We equip hospitals with single-room proton therapy, and the next centres need a complete treatment room behind an existing accelerator.
We ask for a proton therapy gantry with room floor and lining, and a six-axis patient positioner.

1. Volume: eight rooms a year.
2. The beam, 70 to 230 MeV, arrives along the gantry axis at an ISO-K 63 face. The axis lies 3,650 mm above the pit floor and 1,250 mm above the room floor.
3. The gantry turns from -35 to 185 degrees (IEC 61217) at 6 degrees/s.
4. The scanned field is 250 x 200 mm. Energy changes settle within 1 s, and shallow fields can be treated.
5. After correction, the beam stays within 1 mm of the isocentre at every angle.
6. The vault is 8.5 m wide, 8 m high from the pit floor, and 10.5 m deep behind the isocentre. Total mass stays under 135 t.
7. Staff walk round the patient at any gantry angle: no floor gap over 8 mm, and 1.5 kN carried on any spot.
8. The couch carries 285 kg at 850 mm from its last axis. Its surface travels from 900 to 1,750 mm above the floor and tilts 10 degrees each way. The last 900 mm at the patient's end hold no metal.
9. At least 420 mm stay free between isocentre and retracted nozzle. A touch stops the motion; closing gaps follow ISO 13854 or have a protective stop.
10. Two X-ray views, at least 55 degrees apart, check the patient's position.
11. Supplies: 400 V three-phase, 7 l/s of cooling water, and magnet current by cable from another room.
12. The maker is a heavy steel fabrication and machining shop. Its cutting table takes 2,500 x 1,250 mm, and it has no composite laminating.

# The design

**Fitting the beam above the pit floor**

The axis is 3,650 mm above the pit floor, so everything that turns must stay inside that radius. The first choice is where to scan. A scanner after the last dipole needs about 2 m of throw. That would lift the dipole's exit from 1,000 to 2,000 mm and the beam's crest from 2,600 to 3,600. With 400 of yoke outside the beam, the gantry would strike the pit floor.

I therefore scan before the last dipole and open its gap to 186 mm. The beam bends 36 degrees out, 66 back and 60 down. The girder's covers and bolts sweep about 3,370 mm, which leaves 280.

Solid yokes would hold eddy currents after each energy change. Each half yoke is instead a row of insulated steel slices, 105 to 118 mm thick at the beam. They are welded to their cheek plates only along the backs, so no metal loop surrounds the flux. Settling in 0.6 s is an estimate still to be tested. The shop can saw, mill and grind 70 slices a room; stamping dies make no sense for eight rooms.

**Carrying 100 tonnes from one side**

I allow 100 t for the turning mass. With both bearings at the rear, most of it would overhang them. A large roller ring would need machining beyond this shop. The 220 degree range leaves a free sector, so the front bearing sits on a cantilever that reaches in from there, just behind the room. The rear bearing stands on a pedestal and floats.

Even with all 981 kN on the front bearing:
- Journal, 400 mm with a 121 bore: 981 kN x 0.20 m / 6.2 million mm3 = 32 MPa.
- Cantilever, two cheeks 1,200 x 38.1: 981 kN x 0.95 m / 18.3 million mm3 = 51 MPa.

The rear journal has a longer lever but under half the mass: 490 kN x 0.45 m gives 35 MPa.

The girder is a box of S355 with three 38.1 mm plates in each wall and one at the nose. Each layer is divided into pieces that fit the cutting table. Bolted covers on top come off for the magnets. The bearing seats are bored in line after welding.

Ten steel slabs balance the frame: 2.15 x 1.25 x 0.152 m x 7,850 = 3.2 t each.

**Turning it and holding it**

Accelerating 100 t at a mean 2 m radius to 6 degrees/s in 2 s takes 21 kN m. Two floor trains at 10 kN and 1.92 m add 38, for 59 in all. The geared 11 kW servo gives 280 N m x 100 x 48/15 x 0.8 = 72 kN m. That loads the 30 kN m gearbox with 22 kN m.

A girth gear would need an exact centre distance on a welded structure. A 48B chain needs only a tensioner. The brake grips the gantry's own disc, so a broken chain doesn't release the frame. It holds 80 kN x 2 x 0.4 x 0.575 m = 37 kN m. The finished frame's imbalance and the pull of the trains' weight must together stay below that, a sum still to be done before release. Friction, which is part of the trains' 38 kN m above, helps the brake.

Slip rings and rotary unions could carry current and water, but 220 degrees doesn't require them. Twelve cable lanes and two hose lanes wind on a bed of 620 mm radius.

**A floor that lets the nozzle through**

A fixed floor would need a slot as wide as the nozzle. Two trains of hinged slats close it instead, one ahead of the nozzle and one behind. One is stored overhead and the other under the floor. Electric cylinders change length with gantry angle and hold each lead bar 6 mm from the nozzle wherever that stands in the floor.

The slats are aluminium extrusions, 1,820 mm long. At 1.5 kN in mid-span, bending is 683 N m and stress about 11 MPa.

The lead bar is loaded much harder. At the cylinders' 15 kN peak, 7.5 kN x 0.70 m acts on a 60 mm bar at a tapped hole, which gives about 370 MPa. S355 would yield, so the bar is quenched and tempered 42CrMo4, which yields at 650. Fatigue at the hole's edge still has to be worked out. The tracks are bolted to pads ground to the survey of the finished frame, because a welded frame this size won't be true enough.

**Keeping the patient's weight off the joint motors**

In an articulated arm, the shoulder motor would hold 285 x 9.81 x 3.19 m = 8.9 kN m from the payload alone. I choose a lift with two horizontal links of 1,170 mm. The joint bearings take the tilt and the motors only turn the arm. The arm's own weight brings the shoulder to about 15 kN m by estimate; its bearing is rated at 20.

The lift stands in the pit so the couch can come low. About 1,160 kg needs 11.4 kN. The servo and the screw's 10 mm lead give 28 N m x 2 pi / 0.010 x 0.8 = 14 kN. A second brake sits on the screw.

The wrist does carry gravity torque. At 15 degrees, with the patient's centre 120 mm above the surface, the load lies 0.966 m from the pitch axis: 285 x 9.81 x 0.966 = 2.70 kN m, against 2.9 rated. The remainder must carry couch top, coupler and friction, so the margin is thin. Their torque has to be added up, with the longer post named below, before the payload is tested.

First link and forearm hood are sand-cast A356, since wooden patterns suit eight a year. The carbon couch top is bought. Cables run inside the column and hollow reducers, and a slip ring takes the yaw.

**What touches the patient**

The snout's whole end floats on springs with 25 mm of travel. Its switches open in the first 3, and the lift stops from 100 mm/s in 12 more. A 35 mm acrylic drawer slows the lowest beam for shallow fields, and a coded switch tells the interlock whether it is in.

The first link comes down to 60 mm from the floor, too little for a foot. A safety bumper lies under it from 278 mm outside the column's axis, and the lift creeps at 15 mm/s near the bottom. The wrist opening is 230 mm, so 25 stay open for fingers at full tilt.

**Building and servicing it**

Cantilever and girder come first, then pedestal, bearings, drive and magnets. The slabs go on left and right in turn. The outermost gives 3.2 t x 9.81 x 1.14 m = 36 kN m of imbalance, barely within the brake's 37. So steel props must lock the frame to the pit floor whenever slabs or magnets are off. Their size and anchors have to be worked out. Nozzle, lift, room frame, tracks and slats follow, then the lining and last the couch arm. Shoulder reducer and motor lift out as one unit.

**Check against the brief**

- Volume: cutting, welding and sand casting suit eight a year; not costed.
- Beam entry and heights: met, with the axis 3,650 mm above the pit floor and 1,250 above the room floor. The turning pipe ends in a thin window opposite the fixed face, and the two aren't joined.
- Gantry range: met, -35 to 185 degrees. Speed of 6 degrees/s: not shown yet, since 59 of the drive's 72 kN m leave 13 for imbalance and bearing friction, which have to be worked out.
- Field: missed as drawn. The nozzle openings pass it, but the scanned beam, estimated at 172 x 152 mm, fills the last chamber's 172 mm width with no clearance. Chamber, coils and yoke windows must be widened, since the coils already reach the yoke's legs; by how much has to be worked out.
- Energy change: to be tested, 0.6 s estimated. Shallow fields: provided for.
- Isocentre within 1 mm: to be tested. The bare frame moves about 1.3 mm by estimate, so it depends on correction by couch and scanner.
- Vault: met, at about 7.5 m wide, 7.0 high and 9.2 behind the isocentre, against 8.5, 8 and 10.5.
- Mass: 120 t by estimate, under 135.
- Floor gaps: met while the nozzle is overhead, with 6 mm between treads and up to 6.5 at the slats' ends. When it stands in the floor, 6 stay in front of its front cover, which is 326 mm deep and smooth: at 290 it would leave 42, and a crease of 8 would leave 14. Another 6 stay between each round lead bar and the first slat, whose tread runs 11 mm further than the others'; theirs would leave 14. Missed at the nozzle's corners: the thin corner plates end 20 mm short of the floor's edges, and since they follow the push links, they lie 40 to 80 mm below the floor with the gantry at 180 degrees. How to hold them level, and how small the covers' round edges must then be, has to be worked out.
- Floor load: met for plain slats. The first slats' lips stand out 17 mm, and 1.5 kN on 50 mm of their edge gives 1,500 N x 17 mm / 224 mm3 = 114 MPa, against 160 at yield. The threshold's free edge sees 82 MPa and sags 1.0 mm of its 2.5 clearance. The two slats with X-ray windows keep only a 4 mm tread there and must be load tested. So must the thin plates that close the corners at the nozzle, and the floor beside the couch column, which spans 925 mm between its supports.
- Couch: payload to be tested, because the wrist's margin is thin. Surface 810 to 1,994 mm, tilt 15 degrees beside the forearm, 1,004 mm free of metal: met. With its long end turned over the forearm, the couch has only 9 mm left at 10 degrees of pitch and would strike at 15, or with 10 degrees of roll added, so the control must stop every tilt there before less than 9 mm are left. That limit isn't in the model yet, and the buyer must say whether both tilts are needed there at once.
- Nozzle clearance: met, 472 mm against 420.
- Touch stop: to be tested at the snout's end; missed on the nozzle's sides, which have no switches. The lead bars sweep the flanks at 6 mm and leave no room for bumpers, so safety laser scanners must stop the gantry before a touch, with fields worked out from its stopping distance.
- Closing gaps: met at the wrist, 25 mm; missed between the tilted couch and the forearm, between the folding X-ray detector and the nozzle, and beside the column, where the bumper doesn't reach and only 15 mm stay between first link and collar with the lift at its lowest. The forearm's top, the rim of the detector's case and the collar need pressure-sensitive bumpers. To make room, the wrist post must be 20 mm longer, which leaves 28 over the forearm at 10 degrees of pitch, and the lift's lower buffer 50 mm higher (surface 880).
- X-ray views: met, 64 degrees apart where 55 are asked. One detector serves both, so the gantry must turn for 13 s between them.
- Supplies: met, with 400 V, magnet current by cable and 6 of the 7 l/s of water.
- Shop limits: met. The cable drum's shell is rolled as two halves from blanks of 1,551 mm, since a whole one would need 3,100; large walls are divided and the laminated top is bought.

Still to be drawn into the model that follows:
1. Frame props, level corner plates, nozzle scanners, closing gaps and the couch's tilt limit over the forearm; no release without them.
2. The wider chamber, coils and yoke windows; no release either.

design.py (build123d, millimetres) builds the pieces and their assembly, and ends with product, the parts list, where each made piece names the folder of its shop programs. Its other words: bodies: what moves as one, the first standing still; joins: how the copies of a body hold; joints: a tree, each at 0 in the pose drawn; stops: copies that meet at the end of a range; couples: gears, screws, belts and cables; followers: pushed along until they touch; springs: their two ends; cables: drawn only; order: each copy with the way it comes from, and how far; show: about six seconds of the product at work; stands: false if it is held, hung or bolted down; mounted: what a wall, door or bench holds; bends: pressed aside as the other moves; carries: the load of its use; yearly: how many are made in a year; spec: the ratings, loads, sizes and flows of such a product; drives: what moves each axis; tools: tool points with their payload; tolerances: datums, sizes and fits that matter, by piece. Part 1 of 7:

FILE: design.py
"""Single-room proton therapy machine: 220 degree gantry, rolling floor, room lining and six-axis couch robot."""
import math
from contextlib import contextmanager
from functools import cache

from build123d import *


# ---- Stock thicknesses
HEAVY, THICK, INCH, MEDIUM, HALF, TREAD, QUARTER, SKIN = 38.1, 31.75, 25.4, 19.05, 12.7, 7.94, 6.35, 3.04
BOARD, FORMED = 19, 4  # wall board

# ---- Vault. z = 0 is the pit floor; sizes of gantry and lining count from the isocentre
FLOOR = 2400  # room floor above the pit
ISO_H = 1250
ISO = FLOOR + ISO_H
LEFT, RIGHT, NEAR, FAR, CEILING, FRONT_EDGE = -3765, 3195, -950, 2580, 2350, -1950
GANTRY_RANGE = (-35, 185)  # IEC 61217

# ---- Beam line, in (y, z)
EXIT_R, CREST_R, ENTRY_R = 1000, 2600, 0
BEND_R = {1: 1500, 2: 1500, 3: 1200}
BEND = {1: 36, 2: 66, 3: 60}
RISE, FALL = BEND[1], BEND[2] - BEND[1]
# Half a yoke, and its window and pole, for gaps of 75, 75 and 186; the last dipole is a window frame, for a scanned beam of 172 x 152
YOKE_HALF, YOKE_WINDOW, POLE_H, LEG_IN = {1: 337.5, 2: 337.5, 3: 318}, {1: 150, 2: 150, 3: 93}, {1: 112.5, 2: 112.5, 3: 0}, {1: 220, 2: 220, 3: 225}
SLICES, SLICE_OUT, YOKE_T, WINDOW_R, COIL_EDGE = {1: 8, 2: 15, 3: 12}, 398, {1: 31, 2: 31, 3: 24.75}, 10, 8  # half a yoke is a row of slices, on two cheek plates
SLICE = {k: BEND[k] / SLICES[k] for k in BEND}
ROD_ANGLE = {k: BEND[k] / 2 - 1.5 * SLICE[k] for k in BEND}  # the rods pass through the second slice from each end
YOKE_W, POLE_W, COIL_GAP, COIL_END, ROD_OFF, ROD_HOLE = 400, 110, 2, {1: 109, 2: 109, 3: 105}, 310, 29  # the rods have 2.5 of play, to align a dipole
PACKER, PACKER_H = 50, 2 * (YOKE_WINDOW[1] - POLE_H[1])  # between the two coils of dipoles 1 and 2
CRADLE_FROM, CHAMBER_PAD, PADDED_SLICES = 20, (50, 100), (1, 4, 7, 10)  # they hold the chambers in the middle of their gaps
STAND, STAND_AT, STAND_BOLT, STANDS = (200, 25, 50), 225, 75, ((0, -1), (2, -1), (3, 1), (4, -1))  # the pipe's stands: foot, its height, stem; by which quadrupole, and on which side
SHIM, EYE = (100, 2 * YOKE_W - 40), (100, 60, 45)  # a lifting eye: width, height to the hole, hole
PIPE_D, PIPE_WALL, STUB, SCAN_BOX = 70, 2, 108, (180, 170, 4)
SADDLE_COIL, WINDOW_T, PUMP_PORT, PUMP_HOLE = (95, 87, 200), 0.35, (INCH, 1.65, 150), 25.5  # the last coils: inner side, and from where to where their ends rise; port: diameter, wall, length
BELLOWS_L, SLIT_BOX = 60, (220, 200, 180)
QUADS, QUAD_FIRST, QUAD_PITCH, QUAD_L, QUAD_AF, QUAD_BORE = 5, 365, 665, 280, 500, 78
SHELF_DROP, SHELF_L, FOOT_T, FOOT_W, FOOT_SHIM = 280, 480, 25, 640, 6
FOOT_BOLTS = [(x, y) for x in (-290, 290) for y in (-90, 90)]


def sin(a):
    return math.sin(math.radians(a))


def cos(a):
    return math.cos(math.radians(a))


def tan(a):
    return math.tan(math.radians(a))


def step(pose, leg, part=1.0):
    """The pose (x, y, heading) after a leg: a length, or (angle, radius) with a left turn positive."""
    x, y, h = pose
    if not isinstance(leg, tuple):
        return x + part * leg * cos(h), y + part * leg * sin(h), h
    r, k = math.copysign(leg[1], leg[0]), h + part * leg[0]
    return x + r * (sin(k) - sin(h)), y - r * (cos(k) - cos(h)), k


def walk(pose, legs, way=1):
    for leg in legs[::way]:
        pose = step(pose, leg, way)
    return pose


def aside(pose, v):
    """The pose moved v to its left."""
    return pose[0] - v * sin(pose[2]), pose[1] + v * cos(pose[2]), pose[2]


def beside(legs, v):
    """The legs of the parallel path v to the left."""
    return [(g[0], g[1] - math.copysign(1, g[0]) * v) if isinstance(g, tuple) else g for g in legs]


def length_of(leg):
    return abs(math.radians(leg[0])) * leg[1] if isinstance(leg, tuple) else leg


def ring(d, n, start=0.0, x=0.0):
    return [(x + d / 2 * cos(start + 360 * k / n), d / 2 * sin(start + 360 * k / n)) for k in range(n)]


def grid(w, h, x=0.0, y=0.0):
    return [(x + i * w / 2, y + j * h / 2) for i in (-1, 1) for j in (-1, 1)]


# The beam, followed upstream from the last dipole's exit
TURN = {1: (BEND[1], BEND_R[1]), 2: (-BEND[2], BEND_R[2]), 3: (-BEND[3], BEND_R[3])}
START = {3: (0, EXIT_R, 90)}
SCAN_START = step(START[3], TURN[3])
SCAN_RUN = (CREST_R - BEND_R[2] * (1 - cos(FALL)) - SCAN_START[1]) / sin(FALL)
START[2] = step(SCAN_START, SCAN_RUN)
QUAD_START = step(START[2], TURN[2])
QUAD_RUN = (QUAD_START[1] - ENTRY_R - BEND_R[1] * (1 - cos(RISE))) / sin(RISE)
START[1] = step(QUAD_START, QUAD_RUN)
ENTRY = step(START[1], TURN[1])
QUAD_POSES = [step(START[1], -QUAD_FIRST - k * QUAD_PITCH) for k in range(QUADS)]
SCANNER_POSE = step(SCAN_START, SCAN_RUN / 2)
PORT_POSE, SLIT_POSE = (step(QUAD_POSES[k], -QUAD_PITCH / 2) for k in (0, 2))  # the pump's port and the momentum slits, each between two quadrupoles
COIL_POSE, COIL_WAY = {1: START[1], 2: QUAD_START, 3: SCAN_START}, {1: -1, 2: 1, 3: 1}  # the end at which a dipole is fed

# ---- Girder
GAP, LAYERS = 685.8, 3  # between the walls, and the plates in each
OUTER, WALL_X = GAP / 2 + HEAVY, GAP / 2 + LAYERS * HEAVY  # the nose has one layer
NOSE_Y, DECK_Z, DECK_HALF, ARM_Z, ARM_TOP = -400, 885, 250, 2020, 3250
CROWN_Y, KNEE_Y, BODY_Y, WAIST_Y, TAIL_Y, KNEE_Z, KEEL_Z, TAIL_Z = 2300, 2780, 3400, 5400, 6700, 950, -280, -450
TOP_EDGE, COVERS = [(200, 2500), (1950, ARM_TOP), (2810, ARM_TOP), (WAIST_Y, 790), (TAIL_Y, 640)], (2, 1, 4, 1)  # and the covers on each of its runs


def knee_back(z):
    (y0, z0), (y1, z1) = TOP_EDGE[2:4]
    return y0 + (y1 - y0) * (z - z0) / (z1 - z0), z


SIDE_PLATES = {
    "Nose plate": [(NOSE_Y, 1000), (-DECK_HALF, 1000), (-DECK_HALF, DECK_Z), (DECK_HALF, DECK_Z), (DECK_HALF, 1000), (480, 1000), (980, 1700), (980, ARM_Z), TOP_EDGE[0], (NOSE_Y, 1500)],
    "Arm plate": [TOP_EDGE[0], (980, ARM_Z), (CROWN_Y, ARM_Z), (CROWN_Y, ARM_TOP), TOP_EDGE[1]],
    "Crown plate": [(CROWN_Y, ARM_Z), knee_back(ARM_Z), TOP_EDGE[2], (CROWN_Y, ARM_TOP)],
    "Knee plate": [(KNEE_Y, ARM_Z), (BODY_Y, KNEE_Z), knee_back(KNEE_Z), knee_back(ARM_Z)],
    "Body plate": [(BODY_Y, KEEL_Z), (WAIST_Y, KEEL_Z), TOP_EDGE[3], knee_back(KNEE_Z), (BODY_Y, KNEE_Z)],
    "Tail plate": [(WAIST_Y, TAIL_Z), (TAIL_Y, TAIL_Z), TOP_EDGE[4], TOP_EDGE[3]],
    "Keel plate": [(BODY_Y, -1520), (WAIST_Y, -1520), (WAIST_Y, KEEL_Z), (BODY_Y, KEEL_Z)],
}
JOURNAL_D, JOURNAL_BORE, BULKHEAD_H, BULKHEAD_PITCH, SLEEVE_L, SLEEVE_TUBE = 400, 121, 1000, 840, 262, (457, INCH)
END_PLATE_D, END_BOLTS, RING_SCREWS, RING_LIP = 440, ring(300, 8, 22.5), ring(410, 6), 5
HUBS = {"Front hub": (640, BULKHEAD_PITCH + HEAVY + SLEEVE_L - HALF), "Rear hub": (576, BULKHEAD_PITCH + HEAVY)}  # diameter, length; the front one runs out to its bearing
RIG_HOLES = ring(860, 4, 45)  # the boring bar's rig is screwed to these
# Welded flanges below and bolted covers above close the girder to a box. Side plate, start (y, z), slope, length
FLANGES = {"Arm flange": ("Arm plate", (1470, ARM_Z), 0, 1010), "Knee flange": ("Knee plate", (2890, 1830), -60, 1010), "Breast flange": ("Body plate", (BODY_Y, 940), -90, 400),
           "Bulkhead flange": ("Body plate", (BODY_Y, BULKHEAD_H / 2), 0, 1010), "Body flange": ("Keel plate", (BODY_Y, -BULKHEAD_H / 2 - HEAVY), 0, WAIST_Y - BODY_Y),
           "Tail flange": ("Tail plate", (WAIST_Y, TAIL_Z), 0, TAIL_Y - WAIST_Y)}
COVER_L, COVER_BOLTS = 850, [(k - 1.5) * 215 for k in range(4)]
COIL_PORT, SCANNER_PORT, CONTROL_PORT, SHACKLE_HOLES = (60, 343), (170, 20), (6420, 545), [(2600, 3100), (5200, 750)]
WALL_PORTS = {150: [*[aside(step(COIL_POSE[k], COIL_WAY[k] * COIL_PORT[0]), COIL_PORT[1])[:2] for k in BEND], aside(step(SCANNER_POSE, SCANNER_PORT[0]), SCANNER_PORT[1])[:2]],
              100: [CONTROL_PORT, aside(PORT_POSE, 250)[:2], SLIT_POSE[:2], step(QUAD_POSES[-1], -170)[:2], *SHACKLE_HOLES]}  # for cables, hoses and shackles
SLAB_L, SLAB_H, SLAB_T, SLAB_Y, SLAB_Z, SLABS_OUT = 2150, 1250, 152.4, 4500, -1660, 5  # slabs outside each wall
SLAB_STATIONS, SLAB_ROWS = (-650, 0, 650), (290, 530)
SLAB_RODS = [(y, z) for y in SLAB_STATIONS for z in SLAB_ROWS]
SLAB_ROD, SLAB_REACH = 48, WALL_X + SLABS_OUT * SLAB_T
TIE_L = round(2 * SLAB_REACH + 110, -1)
ROD_REACH = {1: WALL_X, 2: WALL_X, 3: OUTER}
DISC_D, DRUM_D, SPACER_PCD, GRIP_D, SIDE_GRIP_D, HOSE_GRIP_D, PORT_CIRCLE = 1240, 1000, 700, 70, 52, 74, 560
TOP_PORTS, SIDE_PORTS, HOSE_PORTS = [*range(60, 121, 10)], [*range(151, 188, 9)], [196.5, 207]  # into the girder, and beside its left wall
PORT_ANGLES = TOP_PORTS + SIDE_PORTS + HOSE_PORTS
CABLE_PORTS = [(-PORT_CIRCLE * cos(a), PORT_CIRCLE * sin(a)) for a in PORT_ANGLES]
GRIPS = {"Cable grip": (GRIP_D, CABLE_PORTS[:len(TOP_PORTS)]), "Side grip": (SIDE_GRIP_D, CABLE_PORTS[len(TOP_PORTS):-len(HOSE_PORTS)]), "Hose grip": (HOSE_GRIP_D, CABLE_PORTS[-len(HOSE_PORTS):])}
# The lines wind on a bed round the drum, each in a lane of its own, and are cleated at its end: 40 degrees of wrap are left at gantry 185
BED_R, BED_ANGLES, GUIDE_H, FIRST_LANE, LANES, LOOP_Z = DISC_D / 2, (-45, 225), 60, 50, [47] * 12 + [70] * 2, -1800
BED_ARC, BED_W = (BED_ANGLES[1] - BED_ANGLES[0]) / 2, FIRST_LANE + sum(LANES)  # of each half

# ---- Supports and drive
TOWER_W, TOWER_GAP, HEAD_H, CANTILEVER_X, CANTILEVER_Y = 1050, 300, 1200, -1475, 2870
TIER = (ISO - HEAD_H / 2 - HEAVY) / 2
TOWER_D = TOWER_GAP + 2 * HEAVY
WEB_X, BUTTRESS = TOWER_W / 2 - 60, (650, 1100)  # the buttresses stiffen a tower along the axis, below the counterweight's sweep
CARTRIDGE_D, CARTRIDGE_FLANGE, CARTRIDGE_T = 760, 940, 50
RING_L = TOWER_D + CARTRIDGE_T
BULKHEAD_Y, PEDESTAL_Y = CANTILEVER_Y + TOWER_D + SLEEVE_L + HEAVY + BULKHEAD_PITCH, TAIL_Y + BULKHEAD_PITCH + HEAVY + SLEEVE_L
JOURNAL_L = BULKHEAD_PITCH + HEAVY + SLEEVE_L + RING_L - 1  # it ends inside the bearing, so that the end plate clamps the ring
# The end buffers touch so many degrees past the range, this far up the wall. The second one's whole stroke ends at 186.5, before the nozzle reaches the threshold
OVERRUN, BUMPER_AT, BUMPER_REACH, BUMPER_H = (1, 0.25), (1200, 2250), 410, 70
CARTRIDGE_BOLTS, READ_HEAD_SCREWS, ENTRY_SCREWS = ring(860, 12, 15), [(-25, -275), (25, -275)], ring(170, 4, 45)
CHAIN_PITCH, CHAIN_ROLLER, CHAIN_INNER, CHAIN_PLATE_H, TOOTH_W = 76.2, 48.26, 45.72, 63, 43  # ISO 606 48B-1
WHEEL_TEETH, PINION_TEETH, CHAIN_LINKS, GEARBOX_RATIO, GEARBOX_SHAFT = 48, 15, 70, 100, 130
WHEEL_R, PINION_R = (CHAIN_PITCH / 2 / sin(180 / n) for n in (WHEEL_TEETH, PINION_TEETH))
CENTRES = 1400
for _ in range(20):  # the distance at which the chain closes
    CHAIN_SLANT = math.degrees(math.asin((WHEEL_R - PINION_R) / CENTRES))
    CENTRES = (CHAIN_LINKS - WHEEL_TEETH * (0.5 + CHAIN_SLANT / 180) - PINION_TEETH * (0.5 - CHAIN_SLANT / 180)) * CHAIN_PITCH / 2 / cos(CHAIN_SLANT)
WHEEL_Y = TAIL_Y + BULKHEAD_PITCH + 3 * HEAVY
GEARBOX_BOLTS, GEARBOX_NOSE, GEARBOX_L = ring(400, 12, 15), 300, 560
PAD, PAD_BOLTS, CALIPER_Z, CALIPER_GAP, TENSIONER_AT, PACK_AT = (300, 200), grid(240, 120), -780, 1.5, (900, -110), (-250, -1000)

# ---- Nozzle
HOUSING_Y, HOUSING_TOP, HOUSING_SLOPE, HOUSING_R, HOUSING_FLAT = (NOSE_Y, 660), 1555, 64, 240, 560
LOBE, ARCH, ARCH_R, SHROUD_R, SHROUD_CORNER = (715, 890), 1050, 1500, 2000, 200
SHROUD_DEPTH, SHROUD_DRAFT, SHROUD_EDGE = (326, 425), 8, (140, 50)  # front, rear, to pass the floor's edge
REAR_TOP, CABLE_WAY = 1900, 540  # the rear shroud and its plate run on behind the lining, and close the room; half the way that the plate leaves the cables
COVER_BLOCK, BLOCK_SCREW, BLOCK_STATIONS, CONE_BLOCK_Y = (40, 25, 60), 24, (120, 400), (-130, 120)  # bonded inside the formed covers, for their screws
STOP_BOX, STOP_SCREWS, NOZZLE_STOP = (50, 70, 45), [(0, -25), (0, 25)], (330, 530)
CONE, CONE_Z, CONE_DRAFT, CONE_R = (816, 610), 650, 16, 40
SNOUT, SNOUT_TIP, SNOUT_TOP, SNOUT_R, SNOUT_TRAVEL = (756, 550), 472, 860, 30, 200
# The whole end of the snout is a sprung touch guard. Its switches open in the first 3 mm; at 100 mm/s the lift stops in 12 more
GUARD_TRAVEL, GUARD_PLAY, SKIRT_H, GUARD_PINS, GUARD_ACCESS = 25, 1.5, 28, grid(660, 430), 14
GUARD_PIN, PIN_SHOULDER, PIN_HEAD, GUARD_SPRING = 12, 18, (52, 3), dict(wire=1.2, outer=20, active_coils=5, free_length=58, fitted_length=36)
SLEEVE_Z, SNOUT_Z = SNOUT_TIP + SKIN + GUARD_TRAVEL, SNOUT_TIP + SKIN + GUARD_SPRING["fitted_length"]
# The range shifter is a drawer that goes in from the rear: 35 of acrylic are 41 of water, the range of the lowest beam, 70 MeV
SHIFTER, SHIFTER_Y, TONGUE, SHIFTER_GRIP, SHIFTER_PLAY, SHIFTER_DOOR = (300, 35), (-150, 270), (10, 12), (90, 24, 245), 0.25, (350, 85)
HOLDER_RIM, DETENT_Y, DETENT, MAGNET, INTERLOCK_X = 26, 200, (6, 14, 3.5, 1), (10, 5), -100  # the ball plunger: thread, length, ball, and how far that stands out
APERTURE, CHAMBER, CHAMBER_T, CHAMBER_BOLTS = (260, 270), (340, 330), 36, grid(310, 300)
GUIDE_X, GUIDE_L, GUIDE_W, GUIDE_T, SNOUT_CARRIAGE_Z, ACTUATOR_Y = 205, 340, 80, HEAVY, 810, -212  # guides and posts carry the snout when it lies level
PLATE_SCREWS = [(x * (OUTER - HEAVY / 2), z) for x in (-1, 1) for z in (1100, 1400)]
DECK_SCREWS = grid(2 * OUTER - HEAVY, 2 * DECK_HALF - 100)
CLEAT, CLEAT_SCREW, HANDLE_PAD = 80, (430, 1420), (-540, 80, 315, HOUSING_Y[1])
HINGE, HINGE_R, IMAGER_Y, IMAGER_SWING = (-885, 1070), 45, (-220, 320), 100
IMAGER_START, IMAGER_LEGS = (HINGE_R * cos(135), HINGE_R * sin(135), 225), [(55, HINGE_R), 150, (88, 160), 155]
IMAGER_BACK = [(315, -165), (185, -145), (85, -60)]
DETECTOR_AT, DETECTOR_SCREWS, IMAGER_DRIVE_L, IMAGER_BOLTS = (130, -182, -28), [(-100, 0), (100, 0)], 100, ring(44, 4, 45)
XRAY_R, XRAY_Y, XRAY_H, XRAY_ARM = 2900, -100, 125, 540  # the tube in the pit
HANDLE_AT, HANDLE, HANDLE_LEGS = (-230, 470), (50, 100, 3), [35, (-90, 150), 50, (48, 200), 200]

# ---- Rolling floor and lining, in (x, z)
ROOM_R, COVE_R, WAVE_R, WAVE_FROM, WAVE_SLOPE, SHOULDER_R, SOFFIT_Z = 1890, 670, 680, 52, 28, 600, 1400
COVE_FROM = math.degrees(math.acos((COVE_R - ISO_H) / (ROOM_R - COVE_R)))
FLAT_X = (ROOM_R - COVE_R) * sin(COVE_FROM)  # where the floor becomes level
DRUM_START = (-ROOM_R * sin(WAVE_FROM), ROOM_R * cos(WAVE_FROM), WAVE_FROM)
DRUM_ARC = WAVE_FROM + COVE_FROM
WAVE_START = step(DRUM_START, (WAVE_FROM, WAVE_R), -1)
SLOPE_L = (SOFFIT_Z - WAVE_START[1] - (WAVE_R + SHOULDER_R) * (1 - cos(WAVE_SLOPE))) / sin(WAVE_SLOPE)
SOFFIT_LEGS = [(-WAVE_SLOPE, SHOULDER_R), SLOPE_L, (WAVE_SLOPE, WAVE_R)]
SOFFIT_LEGS.insert(0, walk(WAVE_START, SOFFIT_LEGS, -1)[0] - LEFT)
LINING_START, CROWN = (LEFT, SOFFIT_Z, 0), (0, ROOM_R, 0)
OVER_LEGS = [*SOFFIT_LEGS[:3], (WAVE_SLOPE + WAVE_FROM, WAVE_R), (-WAVE_FROM, ROOM_R)]
SIDE_LEGS = [(-COVE_FROM, ROOM_R), (COVE_FROM - 180, COVE_R)]
RIM_R, RIM_SEAM, LIP, LIP_Y, WALL_LAP = 110, (55, 6, 3), (75, 50, 3), 2500, 40  # the seam overhead: how far round the rim, width, depth
BAND = (-730, 1090)  # the slats' ends
BAND_Y, SLAT_L, BAND_GAP = sum(BAND) / 2, BAND[1] - BAND[0], 5
SLAT_PITCH, SLAT_HALF, SLAT_GAP, TREAD_GAP, SLAT_WALL, LUG_R, LUG_L, END_PLAY, CUTTER_R = 212, 30, 12, 6, 4, 20, 15, 0.5, 10
LEAD_LIP = 25  # from the lead bar's axis to the first slat's tread, which leaves 6 to the round bar
SLATS = {"lower": 33, "upper": 32}  # those beyond the wall and the floor
PORT_SLATS, PORT = (8, 9, 10), 130
XRAY_WINDOW, WINDOW_Y, VIEWS = (136, 220), -55, {0: 16, 64: 14}  # the gantry angles of the two X-ray views, and the slat of the lower train that each goes through
ROLLER_D, ROLLER_W, ROLLER_OUT, THRUST_OUT, STUD, STUD_L, SLEEVE = 35, 18, 6, 25.5, 16, 33, 20
TRACK = (48, 28, 6)  # channel: height, legs, wall; the rollers have 1 of play, and their thrust pads 1.5 a side
# The tracks are set to a gauge bar on the finished frame: the pads under their ears give the gauge, and the ears' slots the line
EAR, EAR_BOLT, EAR_SET = (40, 46), 45, 10  # width, height; the bolt's place beside the track, and the slot's travel
TRACK_PAD, TRACK_CLEAR, FLANGE_BOLT = (40, 30, 15), 4, (10, 20, 15, 9.2, 22.3)  # between track and frame; DIN 6921: thread, length, flats, head, flange
AXLE_DEPTH, TRACK_WAVE_R, RETURN_R, STORE_L = SLAT_HALF + 2, 520, 1050, 4750
AXLE_R = ROOM_R + AXLE_DEPTH
# The track falls by 1 degree, so that the slats pass 2.5 under the threshold while they still lie flat; they fold 100 further on, under cover
FALL_X, TRACK_FALL, THRESHOLD, DIVE_X, DIVE_R, DIVE_L, COMB = -590, (1, 3000), -1122, -1210, 300, 1490, (12, 40, 3)
TRACK_LEGS = {"Store track": [STORE_L], "Return track": [(180 - WAVE_SLOPE, RETURN_R), 380, (WAVE_SLOPE + WAVE_FROM, TRACK_WAVE_R)], "Drum track": [(-DRUM_ARC, AXLE_R)],
              "Floor track": [(COVE_FROM - 180, COVE_R + AXLE_DEPTH), FLAT_X - FALL_X, TRACK_FALL, FALL_X - DIVE_X - length_of(TRACK_FALL), (90 - TRACK_FALL[0], DIVE_R), DIVE_L, (90, DIVE_R)]}
TRACK_PATH = [*TRACK_LEGS["Store track"], *TRACK_LEGS["Return track"], *TRACK_LEGS["Drum track"], *TRACK_LEGS["Floor track"], STORE_L]
TRACK_START = walk(aside(DRUM_START, AXLE_DEPTH), TRACK_PATH[:4], -1)
PIVOT, LINK_Y, LEAD_D, LINK_PIN, LEAD_GAP = (520, 1450), 200, 2 * SLAT_HALF, 20, 6  # the lead bar follows the nozzle's outline at this gap
LINK_CLOSED, LINK_STROKE, LINK_BODY, LINK_ROD, PISTON_L = 450, 150, (45, 405, 70), 25, 30  # the body: from, to, diameter
LINK_KEPT = 570  # the length that a link keeps overhead, where the track leaves the nozzle
FRAME, RIB, ARCH_RIB, SILL, FOOT = (100, 180, 5), (60, 60, 4), (3.5 * INCH, 60, 4), (100, 100, 6), 300  # hollow sections and foot plates
TRACK_Y = (BAND[0] - BAND_GAP - TRACK[1] - TRACK_CLEAR, BAND[1] + BAND_GAP + TRACK[1] + TRACK_CLEAR)  # the frame's faces behind the tracks
HALL_H = ISO + TRACK_START[1] + EAR_BOLT - FRAME[0] / 2
JOIST_Y = [TRACK_Y[0] - FRAME[0], TRACK_Y[1], 1810, FAR + BOARD - FRAME[0]]
RIB_Y = [TRACK_Y[0] - RIB[1], *JOIST_Y[1:]]
LINING_END = RIB_Y[-1] + RIB[1]
FRONT_JOIST_Y, CROSS_X, FLOOR_SEAM, POST_X, STORE_FOOT_X = (-1150, -1850), (-3715, -3100, -2530), -2500, (-3400, DIVE_X - DIVE_R), (800, 2700)
SILL_X, SILL_RIB_L, SILL_RIBS = -1505, 165, [BAND_Y + 300 * k for k in range(-3, 4)]
NEAR_X, NEAR_Z, FAR_X, FAR_Z = (LEFT, -2520, -1270, 1230, RIGHT), (-ISO_H, -70, 1150, CEILING), (-2600, -400, 1950), (-ISO_H, -515, 685, 1935)
NEAR_PANELS = {"Soffit wall left": (*NEAR_X[0:2], 0, CEILING), "Soffit wall middle": (*NEAR_X[1:3], 0, CEILING), "Arch wall": (*NEAR_X[2:4], 0, CEILING),
               **{f"Side wall {n}": (*NEAR_X[3:5], *NEAR_Z[k:k + 2]) for k, n in enumerate(("bottom", "middle", "top"))}}
DOOR_H, DOOR_JAMB, HANDLE_H = 2195, 48, 1055
FAR_PANELS = {**{f"End wall {n} {s}": (*FAR_X[i:i + 2], *FAR_Z[k:k + 2]) for i, s in enumerate(("left", "right")) for k, n in enumerate(("bottom", "middle", "top"))},
              "Door head panel": (LEFT, FAR_X[0], DOOR_H - ISO_H, FAR_Z[3])}
NICHE, NICHE_AT, SMALL_NICHE, SMALL_NICHES = (2920, 1070), (-540, 98), (290, 365), [(-2310, 150), (1680, 150)]
DISPLAY, DISPLAY_AT, DRAWER, DRAWER_Z, VESA = (800, 490), (935, 57), (952, 190), -415, grid(200, 200)
LASER_SLOT, LASER_AT, SMALL_LASER_SLOT, SKIRTING = (24, 120), (0, 545), (170, 20), (45, 8)  # the room lasers shine in the isocentre's planes
CONTROL, CONTROL_AT, STUD_X, STUD_TOP = (400, 375), (2810, 150), (-2590, 1030), 1400
CONTROL_SCREEN, CONTROL_BUTTONS = (280, 190), [(70 * (k - 1.5), 130) for k in range(4)]
BATTEN_Z, PAD_Z, GIRDER_PAD, PUMP_PAD, WATER_PAD, LIFT_PAD = (-515, 700), -1500, (1750, 2850), (5050, 350), (5100, 50), (400, -220)
STAY_Z, STAY_L, BOOM_ROOT = CEILING - FRAME[0] / 2, 760, NEAR + 70
SIDE_BATTEN_L, SIDE_BATTEN_Z = 1150, (-1220, -840, -450, NEAR_Z[1], 400, 780, NEAR_Z[2], 1750)  # behind the side wall and its seams
BOOM, BOOM_AT, BOOM_L, HANGER_Y, DOME_Y, DOME_D, MONITOR = (80, 100, 4), (-1420, 1600), 1720, -1520, -2140, 296, (440, 225)

# ---- Couch robot; heights count from the room floor
BASE_X, BASE_Y, ARM_L, FOREARM_L, ARM_TURN, FOREARM_TURN = -1830, -40, 1170, 1170, -61, 15
LIFT_RANGE = (-240, 944)
SLOW_LIFT = -90  # below this the saddle covers a switch, the lift keeps to 15 mm/s, and it stops in 2 of the 8 that the link's bumper gives
SWITCH, SWITCH_SCREWS, SWITCH_BRACKET = (26, 40, 12), [(0, -13), (0, 13)], (170, 50)  # the flat safety switches
COLUMN_D, COLUMN_WALL, COLUMN_L, COLUMN_TOP, COLLAR_D, COLLAR_H = 508, 10, 1950, 295, 616, 45
COLUMN_PLAY, PIPE_GAP, HEAD_LUG, WIPER = 7, 1.5, 30, (13, 10)  # a side, for the raw pipe in the collar and at its welds; the head's lugs; the wiper's width and height
SADDLE, SADDLE_X, YOKE_Z, BRACKET_Z, CARRIAGE_PITCH, RAIL_Y = (480, 600), 280, (135, 520), 190, 450, 180
RAIL = {45: dict(w=45, h=38, top=60, block=(120, 139), holes=(100, 80), screw=12, length=1840, pitch=105, sink=17),
        20: dict(w=20, h=17.5, top=30, block=(44, 78), holes=(32, 36), screw=5, length=320, pitch=60, sink=8.5)}
MAST, RAIL_Z, SHELF_Z, SCREW_D, SCREW_END, LEAD = (250, 150, 12), 480, (410, 540, 2034), 50, 35, 10
SADDLE_T, SADDLE_MIDDLE, SADDLE_PILOTS, RAIL_PAD, SHELF_SHIM = 30.5, 192, grid(120, 460), (70, 16), 3  # the saddle's sides and the pads are faced after welding
MAST_X = -SADDLE_X - SADDLE_T - RAIL[45]["top"] - RAIL_PAD[1] - MAST[0] / 2
NUT_BOLTS, UNIT_BOLTS, BRAKE_BOLTS, UNIT_H, SHELF_SCREWS = ring(93, 6), grid(96, 96), ring(170, 3, 90), 60, (-80, 80)
BRACKET_W, BRACKET_ROOT, GUSSET, GUSSET_Y = 170, -SADDLE_X - THICK - MAST_X, (250, 150, 20), 72  # the nut's bracket; its gussets: length, height, toe
BUFFER_AT, BUFFER_L, NUT_D, ACCESS_D, CABLE_BAR_W = (82, 0), 123, 75, 22, 96
ARM_Z0, ARM_H, ARM_R, ELBOW_R, ARM_WALL, ARM_RISE, DRAFT, STOCK, LID_INSET = 300, 148, 258, 180, 18, 22, 1.5, 3, 2
ARM_FLOOR, ARM_PAD, ARM_BOSS, ARM_BOSS_IN, PEDESTAL_D, PEDESTAL_BORE, PEDESTAL_SLOT = 44, 50, 30, 26, 200, 80, 36
LID_SLEEVE, GUARD_MAT, GUARD_HOLE = (16, 20, 10.5), 12, (420, 90)  # diameter, length, depth of its holes; the bumper under the link, and its cable's hole
FOREARM_Z0, HOOD_H, HOOD_FLAT, HOOD_WALL, HOOD_TOP, HOOD_EDGE, HEAD_W = 472, (303, 263), 130, 16, 12, 35, 340
HOOD_RIM = (26, 24, 50)  # width and height of the rim inside the hood, and its blend into the wall: screwed to the floor by it, the hood makes a box
WRIST_H, HEAD_BACK, HEAD_TIP, HEAD_H2, HEAD_R, HEAD_EDGE, HEAD_WALL, SEAM = 610, 248, 175, 135, 140, 30, 4, 3
HOOD_END, HOOD_Z0 = FOREARM_L - HEAD_BACK - SEAM, FOREARM_Z0 + INCH
ROLL_FACE, WEB, BACK_T, PITCH_FACE, BLOCK, BLOCK_TOP, WRIST_PORT = 245, 35, 25, 52, 144, 105, (100, 88)
KNEE, KNEE_Y2, KNEE_FLOOR, KNEE_FRONT, BULKHEAD_FLOOR, CHEEK_SCREWS = (180, 170), 119, (50, 105, 155), (45, 135), (-100, 100), (-100, -45, 45, 100)
POST_DOWEL_TURN, DIAMOND = 30, (10, 19)  # a diamond pin is ground to this rhombus, which leaves two lands of 4
CHEEK_DOWELS, OUTPUT_DOWELS, POST_DOWELS, DOWEL = (-72, 72), ring(115, 2), ring(74, 2, POST_DOWEL_TURN), (12, 40)
BELT_SET, MOTOR_PLATE, MOTOR_PLATE_SCREWS, NUT_BAR = 8, (70, 130, 9.53), grid(26, 100), (20, 80)  # a belted motor slides this far in all, to tension its belt
PITCH_BRAKE, PITCH_BRAKE_SCREWS, BLOCK_PORT = (94, 55), ring(80, 3, 90), (18, 85)  # the cables' hole: diameter, height
POST_D, POST_L, POST_FLANGE, POST_FLANGE_T, POST_BORE, POST_BOLTS = 96, 140, 150, 14, 36, ring(74, 6)
WRIST_TILT, FINGER_GAP, GAITER = 15, 25, (2, 10, 10, 3)  # roll and pitch each way; what stays open at full tilt (ISO 13854); the gaiter's wall, lap, height of its folds and their number
GAITER_CLAMP, GAITER_SQUEEZE = (7, 0.6, 10, 3), 0.2  # the band's width and thickness, its ear's width and height
SLIP_RING, SLIP_FLANGE, SLIP_SHAFT, SLIP_SCREWS = (35, 90), (54, 4, 7), (22, 18), ring(46, 3, 30)  # body; flange: diameter, from, to; the rotor's shaft
GUARD_TUBE, TUBE_FLANGE, TUBE_SCREWS = (27, 3), (120, 4.76, 5), ring(106, 2)  # diameter, wall; diameter, thickness, depth of its recess
COUPLER, COUPLER_Y, COUPLER_R, COUPLER_Z0, COUPLER_WALL, SENSOR_H = (262, 332), 24, 36, 832, 4, 25
COUCH, COUCH_Y, COUCH_T, COUCH_R, COUCH_EDGE, INDEX_PITCH, KEEL, KEEL_Y, KEEL_T = (520, 1900), 240, 53, 40, 12, 140, (400, 1250), 25, 19
ADAPTER, COUPLER_BOLTS, COUCH_STOP = (370, 330), [(x, y) for x in (-160, 160) for y in (-130, 0, 130)], (160, 65)
# Servo motors: square, length, pilot, bolt circle, bolt, shaft, shaft length
SERVO = {"Gantry": (220, 450, 180, 235, 12, 42, 80), "Lift": (180, 260, 114, 200, 12, SCREW_END, 70), "Shoulder": (130, 210, 110, 145, 8, 22, 64),
         "Elbow": (80, 160, 70, 90, 6, 19, 40), "Wrist": (60, 220, 50, 70, 5, 16, 70), "Yaw": (80, 80, 50, 90, 6, 11, 26)}
SERVO_FLANGE = {name: round(s[0] / 8) for name, s in SERVO.items()}
SERVO_BOLTS = {name: ring(s[3], 4, 45) for name, s in SERVO.items()}
# Reducers; z runs from the motor's face to the output's. Case: steps (d, to z), bolts, size; output: d, z, spigot, bore, bolts, size
REDUCER = {"Shoulder": dict(steps=[(370, 36), (440, 136), (370, 160)], case=ring(405, 12, 15), m=12, d=300, z=164, spigot=160, bore=100, out=ring(240, 12, 15), out_m=16, motor=110),
           "Elbow": dict(steps=[(300, 95), (240, 118)], case=ring(270, 12), m=10, d=200, z=122.4, spigot=110, bore=60, out=ring(160, 8, 22.5), out_m=16, motor=88),
           "Wrist": dict(steps=[(186, WEB), (221, 70), (186, 76)], case=ring(204, 16, 11.25), m=8, d=145, z=80, spigot=60, bore=0, out=ring(115, 8, 22.5), out_m=12, motor=0),
           "Yaw": dict(steps=[(200, 62)], case=ring(180, 6), m=8, d=150, z=66, spigot=50, bore=30, out=ring(124, 8, 22.5), out_m=8, motor=0)}
SHOULDER, ELBOW, WRIST, YAW = REDUCER.values()
SPIGOT_H, YAW_SHAFT = 5, 44
BRAKE_Z = WRIST["z"] + 2 * PITCH_FACE
SENSOR_BASE, SENSOR_HUB = [(90 * cos(a), 90 * sin(a)) for a in (30, 150, 210, 270, 330)], ring(120, 6, 30)
# Timing belts: pitch, width, teeth of the two pulleys, centres
BELT = {"Pitch": (8, 20, 24, 24, 172), "Yaw": (5, 15, 48, 16, 142.7)}
PULLEYS = {"Pitch pulley": ("Pitch", 1, SERVO["Wrist"][5]), "Pitch input pulley": ("Pitch", 0, SERVO["Wrist"][5]), "Yaw pulley": ("Yaw", 0, YAW_SHAFT),
           "Yaw motor pulley": ("Yaw", 1, SERVO["Yaw"][5])}  # belt, which wheel, bore
SET_SCREW = (4, 5)
PCB, PCB_HOLES, STANDOFF, ARM_BOARD_X, DOSE_BOARDS = (66, 100), grid(56, 90), 10, 400, [(-290, y) for y in (-140, 20, 180)]
DOSE_WAY = (15, -80)  # from a dose board to its lead's hole in the deck
COLUMN_Z0 = FLOOR + COLUMN_TOP - COLUMN_L
HEAD_PLATE_Z = ARM_Z0 - SHOULDER["z"] + SHOULDER["steps"][0][1]
PEDESTAL_Z = (ARM_Z0 + ARM_RISE + ARM_PAD, HOOD_Z0 + ELBOW["steps"][0][1] - ELBOW["z"])
BULKHEAD_X = FOREARM_L - ROLL_FACE - WRIST["z"]
POST_TOP = WRIST_H + BLOCK_TOP + POST_L
COUPLER_TOP = POST_TOP + YAW["z"] + THICK
COUCH_Z0 = COUPLER_TOP + SENSOR_H
CLEAR = {3: 3.4, 4: 4.5, 5: 5.5, 6: 6.6, 8: 9, 10: 11, 12: 13.5, 16: 17.5, 20: 22, 24: 25}
HEAD_D = {3: 5.5, 4: 7, 5: 8.5, 6: 10, 8: 13, 10: 16, 12: 18, 16: 24, 20: 30}
SINK_D = {5: 10, 6: 11, 8: 15, 10: 18, 12: 20, 16: 26}
PITCH = {3: 0.5, 4: 0.7, 5: 0.8, 6: 1, 8: 1.25, 10: 1.5, 12: 1.75, 16: 2, 20: 2.5, 24: 3, 48: 5}
LEAD_IN = 0.8  # chamfer of seats and spigots
RIM_GAP = 0.08  # under the trimmed rim of a formed cover
FIT, LARGE_FIT, BEARING_FIT, HUB_FIT = 0.04, 0.2, 0.09, 0.02  # play of a spigot in its seat, and of one over 180 across; interference of a main bearing, and of a keyed hub
INPUT_FIT = 0.02  # play of a motor's keyed shaft in a reducer's input, so that no press force passes through their bearings

# ======================================================================== Features
LOW, CUT, O = (Align.CENTER, Align.CENTER, Align.MIN), Mode.SUBTRACT, [(0, 0)]


def boss(d, z0, z1, at=O, mode=Mode.ADD, on=Plane.XY):
    with Locations(*[on.location * Pos(x, y, min(z0, z1)) for x, y in at]):
        Cylinder(d / 2, abs(z1 - z0), align=LOW, mode=mode)


def bore(d, z0, z1, at=O, on=Plane.XY):
    boss(d, z0, z1, at, CUT, on)


def spigot(d, z0, z1):
    """A boss with a lead-in at its free end, z1."""
    c = math.copysign(LEAD_IN, z1 - z0)
    revolve(Plane.XZ * polygon([(0, z0), (d / 2, z0), (d / 2, z1 - c), (d / 2 - LEAD_IN, z1), (0, z1)]), Axis.Z)


def seat(d, z0, z1, at=(0, 0)):
    """A bore with a lead-in at its mouth, z0."""
    bore(d, z0, z1, [at])
    with Locations(Pos(*at, z0) * Rot(180 * (z1 < z0), 0, 0)):
        Cone(d / 2 + LEAD_IN, d / 2 - LEAD_IN, 2 * LEAD_IN, align=LOW, mode=CUT)


def drilled(d, z0, z1, at):
    """Holes that end in the drill's point, beyond z1."""
    bore(d, z0, z1, at)
    with Locations(*[Pos(x, y, z1) * Rot(180 * (z1 < z0), 0, 0) for x, y in at]):
        Cone(d / 2, 0, d / 2 / tan(59), align=LOW, mode=CUT)


def block(w, h, z0, z1, at=O, mode=Mode.ADD):
    with Locations(*[(x, y, min(z0, z1)) for x, y in at]):
        Box(w, h, abs(z1 - z0), align=LOW, mode=mode)


def counterbore(m, top, bottom, depth, at, on=Plane.XY):
    """Holes for socket screws whose heads sink depth into the face at top."""
    bore(CLEAR[m], top, bottom, at, on)
    bore(SINK_D[m], top, top + math.copysign(depth, bottom - top), at, on)


def countersink(m, top, bottom, at, on=Plane.XY):
    """Holes for ISO 10642 screws, flush with the face at top."""
    bore(CLEAR[m], top, bottom, at, on)
    with Locations(*[on.location * Pos(x, y, top) * Rot(180 * (bottom < top), 0, 0) for x, y in at]):
        Cone(1.12 * m, m / 2, 0.62 * m, align=LOW, mode=CUT)


def keyed(d, z0, z1, mode=Mode.ADD):
    """A shaft end or its bore, with the parallel key."""
    boss(d, z0, z1, mode=mode)
    block(d / 4, d / 3.5, z0, z1, [(d / 2, 0)], mode)


def trace(pose, legs):
    for leg in legs:
        after = step(pose, leg)
        if isinstance(leg, tuple):
            ThreePointArc(pose[:2], step(pose, leg, 0.5)[:2], after[:2])
        else:
            Line(pose[:2], after[:2])
        pose = after
    return pose


def rounded(w, h, r, x=0, y=0):
    with BuildSketch() as s:
        with Locations((x, y)):
            RectangleRounded(w, h, r) if r else Rectangle(w, h)
    return s.sketch


def polygon(points):
    with BuildSketch() as s:
        area = sum(a[0] * b[1] - a[1] * b[0] for a, b in zip(points, [*points[1:], points[0]]))
        Polygon(*(points if area > 0 else points[::-1]), align=None)
    return s.sketch


def hollow(w, h, wall, x=0, y=0):
    """A rectangular hollow section."""
    return rounded(w, h, 2 * wall, x, y) - rounded(w - 2 * wall, h - 2 * wall, wall, x, y)


def annulus(d, wall):
    with BuildSketch() as s:
        Circle(d / 2)
        Circle(d / 2 - wall, mode=CUT)
    return s.sketch


def hull(r0, r1, length):
    """Two circles on the x axis and their tangents."""
    a = math.degrees(math.asin((r0 - r1) / length))
    with BuildSketch() as s:
        with BuildLine():
            trace((r0 * sin(a), -r0 * cos(a), a), [length * cos(a), (180 - 2 * a, r1), length * cos(a), (180 + 2 * a, r0)])
        make_face()
    return s.sketch


def stock(section, length):
    """A length of a section, along z."""
    with BuildPart() as p:
        extrude(section, length)
    return p.part


def bent(section, pose, legs):
    """A section bent in the XY plane; its own x points to the left of the path."""
    with BuildPart() as p:
        for leg in legs:
            face = Plane((*pose[:2], 0), x_dir=(-sin(pose[2]), cos(pose[2]), 0), z_dir=(cos(pose[2]), sin(pose[2]), 0)) * section
            if isinstance(leg, tuple):
                revolve(face.faces(), Axis((*aside(pose, math.copysign(leg[1], leg[0]))[:2], 0), (0, 0, math.copysign(1, leg[0]))), abs(leg[0]))
            else:
                extrude(face, leg, dir=(cos(pose[2]), sin(pose[2]), 0))
            pose = step(pose, leg)
    return p.part


def rolled(width, pose, legs):
    """A sheet whose face follows the path, with its metal to the left."""
    return bent(rounded(SKIN, width, 0, SKIN / 2, width / 2), pose, legs)


def spot(pose):
    return Pos(*pose[:2]) * Rot(0, 0, pose[2])


def moved(pose, points):
    return [tuple((spot(pose) * Pos(*q)).position)[:2] for q in points]


# ======================================================================== Fasteners
@cache
def make_screw(m, length):
    with BuildPart() as p:
        boss(m, -length, 0)
        boss(HEAD_D[m], 0, m)
        with BuildSketch(Plane.XY.offset(m)):
            RegularPolygon(0.41 * m, 6, major_radius=False)
        extrude(amount=-0.55 * m, mode=CUT)
    return p.part


@cache
def make_countersunk(m, length):
    with BuildPart() as p:
        boss(m, -length, 0)
        with Locations((0, 0, -0.62 * m)):
            Cone(m / 2, 1.12 * m, 0.62 * m, align=LOW)
        with BuildSketch():
            RegularPolygon(0.31 * m, 6, major_radius=False)
        extrude(amount=-0.44 * m, mode=CUT)
    return p.part


@cache
def make_hex_bolt(m, length):
    with BuildPart() as p:
        boss(m, -length, 0)
        with BuildSketch():
            RegularPolygon(0.75 * m, 6, major_radius=False)
        extrude(amount=0.625 * m)
    return p.part


NUT_H, WASHER = {24: 21.5, 48: 38}, {24: (25, 44, 4)}


@cache
def make_nut(m):
    with BuildPart() as p:
        with BuildSketch():
            RegularPolygon({24: 18, 48: 37.5}[m], 6, major_radius=False)
            Circle(m / 2, mode=CUT)
        extrude(amount=NUT_H[m])
    return p.part


@cache
def make_washer(m):
    inside, outside, thickness = WASHER[m]
    return stock(annulus(outside, (outside - inside) / 2), thickness)


@cache
def make_rod(m, length):
    with BuildPart() as p:
        boss(m, -length, 0)
    return p.part


@cache
def make_set_screw():
    with BuildPart() as p:
        boss(SET_SCREW[0], -SET_SCREW[1], 0)
        with BuildSketch():
            RegularPolygon(SET_SCREW[0] / 4, 6, major_radius=False)
        extrude(amount=-2, mode=CUT)
    return p.part


@cache
def make_dowel():
    with BuildPart() as p:
        boss(DOWEL[0], 0, DOWEL[1])
        chamfer(p.edges().filter_by(GeomType.CIRCLE), DOWEL[0] / 10)
    return p.part


@cache
def make_diamond_pin():
    """Its lower half is pressed in. The upper half bears along y, where it carries torque, and takes up errors of spacing along x."""
    x, y = (v / 2 for v in DIAMOND)
    with BuildPart() as p:
        boss(DOWEL[0], -DOWEL[1] / 2, 0)
        boss(DOWEL[0] - FIT, 0, DOWEL[1] / 2)
        circles = p.edges().filter_by(GeomType.CIRCLE).sort_by(Axis.Z)
        chamfer([circles[0], circles[-1]], DOWEL[0] / 10)
        with BuildSketch():
            Circle(DOWEL[0])
            Polygon((x, 0), (0, y), (-x, 0), (0, -y), align=None, mode=CUT)
        extrude(amount=DOWEL[1] / 2, mode=CUT)
    return p.part


@cache
def make_cable_grip(d=GRIP_D):
    """Its split insert, which fills the bore round the cables."""
    with BuildPart() as p:
        boss(d + 14, 0, 6)
        boss(d + 2, -HEAVY, 0)
        bore(d - 10, -HEAVY, 6)
    return p.part


@cache
def make_shoulder_screw(d, grip, m, thread):
    with BuildPart() as p:
        boss(1.5 * d, 0, 0.7 * d)
        boss(d, -grip, 0)
        boss(m, -grip - thread, -grip)
        with BuildSketch(Plane.XY.offset(0.7 * d)):
            RegularPolygon(d / 4, 6, major_radius=False)
        extrude(amount=-0.4 * d, mode=CUT)
    return p.part


# ======================================================================== Bought drive parts
@cache
def make_servo(name):
    """Stator housing with brake, absolute encoder and socket; the flange's face is z = 0."""
    square, length, pilot, _, m, shaft, _ = SERVO[name]
    with BuildPart() as p:
        extrude(rounded(square, square, square / 14), -SERVO_FLANGE[name])
        boss(square - 6, -0.8 * length, 0)
        boss(0.8 * square, -length, 0)
        spigot(pilot - FIT, 0, 3)
        block(0.25 * square, 0.12 * square, -0.97 * length, -0.82 * length, [(0, 0.42 * square)])
        bore(0.5 * square + 1, -0.6 * length - 0.1, -0.15 * length + 0.1)
        bore(shaft + 0.1, -0.75 * length - 0.5, 3)
        bore(CLEAR[m], -SERVO_FLANGE[name], 0, SERVO_BOLTS[name])
    return p.part


@cache
def make_rotor(name):
    square, length, _, _, _, shaft, out = SERVO[name]
    with BuildPart() as p:
        boss(0.5 * square, -0.6 * length, -0.15 * length)
        boss(shaft, -0.75 * length, out)
        keyed(shaft, 0.25 * out, out)
    return p.part


def rail_holes(size):
    r = RAIL[size]
    n = int((r["length"] - r["pitch"] / 2) // r["pitch"]) + 1
    return [(0, (r["length"] - (n - 1) * r["pitch"]) / 2 + k * r["pitch"]) for k in range(n)]


def rail_section(size, play=0.0):
    w, h = RAIL[size]["w"] / 2 + play, RAIL[size]["h"]
    half = [(w, 0), (w, 0.4 * h), (w - 0.12 * h, 0.55 * h), (w, 0.7 * h), (w, h + play)]
    return Plane.XZ * polygon(half + [(-x, z) for x, z in half[::-1]])


@cache
def make_rail(size):
    r = RAIL[size]
    with BuildPart() as p:
        extrude(rail_section(size), r["length"], dir=(0, 1, 0))
        counterbore(r["screw"], r["h"], 0, r["sink"], rail_holes(size))
    return p.part


@cache
def make_carriage(size):
    r = RAIL[size]
    with BuildPart() as p:
        block(min(r["block"][0], 80), r["block"][1], 0.22 * r["h"], r["top"])
        block(r["block"][0], 0.8 * r["block"][1], r["top"] - 15, r["top"])
        extrude(rail_section(size, 0.05), r["block"][1], both=True, mode=CUT)
        if size == 45:
            bore(CLEAR[10], r["top"] - 15, r["top"], grid(*r["holes"]))  # ISO 12090-1 size 45, for M10 from the flange's side
        else:
            bore(r["screw"], r["top"] - 9, r["top"], grid(*r["holes"]))
    return p.part


def pulley_r(name, k):
    return BELT[name][0] * BELT[name][2 + k] / 2 / math.pi

@cache
def make_pulley(name, k, shaft):
    pitch, width = BELT[name][:2]
    with BuildPart() as p:
        with BuildSketch():
            Circle(pulley_r(name, k) - 0.1 * pitch)
            with PolarLocations(pulley_r(name, k) - 0.15 * pitch, BELT[name][2 + k]):
                Circle(0.3 * pitch, mode=CUT)
        extrude(amount=width + 2)
        for z in (0, width + 1.2) * k:  # only the motor's pulley has flanges, so the belt slides onto the other
            boss(2 * pulley_r(name, k) + 0.8 * pitch, z, z + 0.8)
        keyed(shaft + 0.02, 0, width + 2, CUT)
        bore(SET_SCREW[0], 0, -pulley_r(name, k), [(0, width / 2 + 1)], Plane.XZ)
    return p.part


@cache
def make_belt(name):
    """The belt's back."""
    pitch, width, _, _, centres = BELT[name]
    with BuildPart() as p:
        for grow, mode in ((0.2 * pitch, Mode.ADD), (-0.1 * pitch + 0.02, CUT)):
            extrude(hull(pulley_r(name, 0) + grow, pulley_r(name, 1) + grow, centres), width, mode=mode)
    return p.part


@cache
def make_sensor_board():
    with BuildPart() as p:
        block(*PCB, 0, 1.6)
        bore(3.2, 0, 1.6, PCB_HOLES)
    return p.part


@cache
def make_standoff():
    with BuildPart() as p:
        with BuildSketch():
            RegularPolygon(2.75, 6, major_radius=False)
        extrude(amount=STANDOFF)
        boss(3, -6, 0)
        bore(3, STANDOFF - 7, STANDOFF)
    return p.part


@cache
def make_safety_switch():
    """Its back lies on z = 0, and its lead leaves the -y end."""
    w, length, height = SWITCH
    with BuildPart() as p:
        extrude(rounded(w, length, 3), height)
        bore(4, 0, 9, SWITCH_SCREWS)
    return p.part


# ======================================================================== Gantry: supports and drive
@cache
def make_tower_foot():
    front, rear = TOWER_D / 2 + 150, TOWER_D / 2 + BUTTRESS[0] + 20
    with BuildPart() as p:
        extrude(rounded(TOWER_W + 300, front + rear, 40, 0, (rear - front) / 2), HEAVY)
        bore(48, 0, HEAVY, [(x, y) for x in (-580, -360, -110, 110, 360, 580) for y in (-250, 250, rear - 120)] + grid(TOWER_W + 130, 180))  # M42 anchors, close to the walls
    return p.part


@cache
def make_tower_buttress():
    length, height = BUTTRESS
    with BuildPart() as p:
        extrude(polygon([(0, 0), (length, 0), (length, 100), (80, height), (0, height)]), HEAVY)
    return p.part


@cache
def make_tower_plate():
    with BuildPart() as p:
        block(TOWER_W, TIER, 0, HEAVY, [(0, TIER / 2)])
    return p.part


@cache
def make_tower_web():
    with BuildPart() as p:
        block(TOWER_GAP, TIER, 0, HEAVY, [(0, TIER / 2)])
    return p.part


@cache
def make_cantilever_cheek():
    root, h = CANTILEVER_X - TOWER_W / 2, HEAD_H / 2
    with BuildPart() as p:
        extrude(polygon([(root, -h), (200, -h), (500, -300), (500, 300), (200, h), (root, h)]), HEAVY)
        bore(CARTRIDGE_D + LARGE_FIT, 0, HEAVY)  # bored in line after welding
        bore(24, 0, HEAVY, CARTRIDGE_BOLTS)
    return p.part


@cache
def make_pedestal_cheek():
    h, w = HEAD_H / 2, TOWER_W / 2
    with BuildPart() as p:
        extrude(polygon([(-w, -h), (w, -h), (CENTRES + 300, -260), (CENTRES + 300, 260), (w, h), (-w, h)]), HEAVY)
        bore(CARTRIDGE_D + LARGE_FIT, 0, HEAVY)  # bored in line after welding
        bore(24, 0, HEAVY, CARTRIDGE_BOLTS)
        bore(GEARBOX_NOSE + LARGE_FIT, 0, HEAVY, [(CENTRES, 0)])
        bore(20, 0, HEAVY, moved((CENTRES, 0, 0), GEARBOX_BOLTS))
    return p.part


@cache
def make_mounting_pad():
    with BuildPart() as p:
        extrude(rounded(*PAD, 15), INCH)
        bore(16, 0, INCH, PAD_BOLTS)
    return p.part


@cache
def make_main_bearing(end_float=0.1):
    """Cartridge with the outer ring and lip seals; the flange bears on z = 0. The front one locates the gantry, and the rear one floats."""
    with BuildPart() as p:
        boss(CARTRIDGE_FLANGE, 0, CARTRIDGE_T)
        spigot(CARTRIDGE_D, 0, -TOWER_D)
        bore(480.2, -TOWER_D, CARTRIDGE_T)
        bore(600.2, -TOWER_D / 2 - 100 - end_float, -TOWER_D / 2 + 100 + end_float)
        bore(26, 0, CARTRIDGE_T, CARTRIDGE_BOLTS)
        bore(8, CARTRIDGE_T - 20, CARTRIDGE_T, READ_HEAD_SCREWS)
    return p.part


@cache
def make_main_bearing_ring():
    with BuildPart() as p:
        boss(480, -TOWER_D, CARTRIDGE_T)
        boss(600, -TOWER_D / 2 - 100, -TOWER_D / 2 + 100)
        seat(JOURNAL_D, -TOWER_D, CARTRIDGE_T)
    return p.part


@cache
def make_encoder_ring():
    """It is centred on the end plate's rim, and screwed to its face."""
    with BuildPart() as p:
        boss(END_PLATE_D + 50, 1, INCH + RING_LIP)
        bore(END_PLATE_D, 1, INCH)
        bore(END_PLATE_D - 60, INCH, INCH + RING_LIP)
        bore(CLEAR[6], INCH, INCH + RING_LIP, RING_SCREWS)
    return p.part


@cache
def make_read_head():
    with BuildPart() as p:
        block(80, 50, 0, 26, [(0, -271)])
        bore(CLEAR[8], 0, 26, READ_HEAD_SCREWS)
    return p.part


@cache
def make_gearbox():
    with BuildPart() as p:
        boss(445, 0, 40)
        spigot(GEARBOX_NOSE, 0, -TOWER_D - 60)
        boss(350, 40, 340)
        boss(290, 340, GEARBOX_L)
        bore(GEARBOX_SHAFT + 0.1, -TOWER_D - 60, 0)
        bore(260.2, 0, 320.2)
        bore(80.2, 320, GEARBOX_L)
        bore(120.2, GEARBOX_L - 140.1, GEARBOX_L - 99.9)
        bore(SERVO["Gantry"][2], GEARBOX_L - 4, GEARBOX_L)
        bore(CLEAR[20], 0, 40, GEARBOX_BOLTS)
        bore(12, GEARBOX_L - 30, GEARBOX_L, SERVO_BOLTS["Gantry"])
    return p.part


@cache
def make_gearbox_output():
    end = WHEEL_Y - 40 - PEDESTAL_Y - TOWER_D
    with BuildPart() as p:
        boss(260, 0.1, 320)
        boss(GEARBOX_SHAFT, end, 0.1)
        keyed(GEARBOX_SHAFT, end, end + 123)
    return p.part


@cache
def make_gearbox_input():
    with BuildPart() as p:
        boss(80, 320.2, GEARBOX_L - 5)
        boss(120, GEARBOX_L - 140, GEARBOX_L - 100)
        keyed(SERVO["Gantry"][5] + INPUT_FIT, GEARBOX_L - 85, GEARBOX_L, CUT)
    return p.part


def chain_pins():
    """The rollers' centres, clockwise from the top of the wheel."""
    a, run = CHAIN_SLANT, CENTRES * cos(CHAIN_SLANT)
    legs = [(run / CHAIN_PITCH, run), (PINION_TEETH * (0.5 - a / 180), (2 * a - 180, PINION_R)), (run / CHAIN_PITCH, run), (WHEEL_TEETH * (0.5 + a / 180), (-180 - 2 * a, WHEEL_R))]
    pins, pose, done = [], (WHEEL_R * sin(a), WHEEL_R * cos(a), -a), 0
    for pitches, leg in legs:
        pins += [step(pose, leg, (k - done) / pitches)[:2] for k in range(len(pins), min(math.ceil(done + pitches), CHAIN_LINKS))]
        pose, done = step(pose, leg), done + pitches
    return pins


def sprocket(r, teeth, seated):
    """Teeth whose first gap lies at the roller seated."""
    first, root = math.degrees(math.atan2(seated[1], seated[0])), CHAIN_ROLLER / 2 + 0.3
    with BuildSketch() as s:
        Circle(r + 22)
        with PolarLocations(r, teeth, first):
            Circle(root, mode=CUT)
            Polygon((-0.4 * root, -0.9 * root), (30, -0.9 * root - 18), (30, 0.9 * root + 18), (-0.4 * root, 0.9 * root), align=None, mode=CUT)
    return s.sketch


@cache
def make_chain_wheel():
    with BuildPart() as p:
        extrude(sprocket(WHEEL_R, WHEEL_TEETH, chain_pins()[0]), TOOTH_W)
        bore(SLEEVE_TUBE[0] + 13, 0, TOOTH_W)
        bore(26, 0, TOOTH_W, ring(SPACER_PCD, 12))
    return p.part


@cache
def make_chain_pinion():
    x, y = max(chain_pins())
    with BuildPart() as p:
        extrude(sprocket(PINION_R, PINION_TEETH, (x - CENTRES, y)), TOOTH_W)
        boss(220, -40, TOOTH_W + 40)
        keyed(GEARBOX_SHAFT - BEARING_FIT, -40, TOOTH_W + 40, CUT)
    return p.part


@cache
def make_chain():
    pins = chain_pins()
    middles = [(((a[0] + b[0]) / 2, (a[1] + b[1]) / 2), math.degrees(math.atan2(b[1] - a[1], b[0] - a[0]))) for a, b in zip(pins, pins[1:] + pins[:1])]
    free = [q for q in pins if math.dist(q, (0, 0)) > WHEEL_R + CHAIN_ROLLER and math.dist(q, (CENTRES, 0)) > PINION_R + CHAIN_ROLLER]
    with BuildPart() as p:
        boss(CHAIN_ROLLER, -CHAIN_INNER / 2, CHAIN_INNER / 2, free)  # the rollers between the teeth are left out
        for k, (z0, z1) in enumerate(((CHAIN_INNER / 2, 35), (35, 46))):  # inner and outer plates
            with BuildSketch() as plates:
                with Locations(*[spot((*at, a)) for at, a in middles[k::2]]):
                    SlotCenterToCenter(CHAIN_PITCH, CHAIN_PLATE_H - 6 * k)
            for z in (z0, -z1):
                extrude(Pos(0, 0, z) * plates.sketch, z1 - z0)
    return p.part
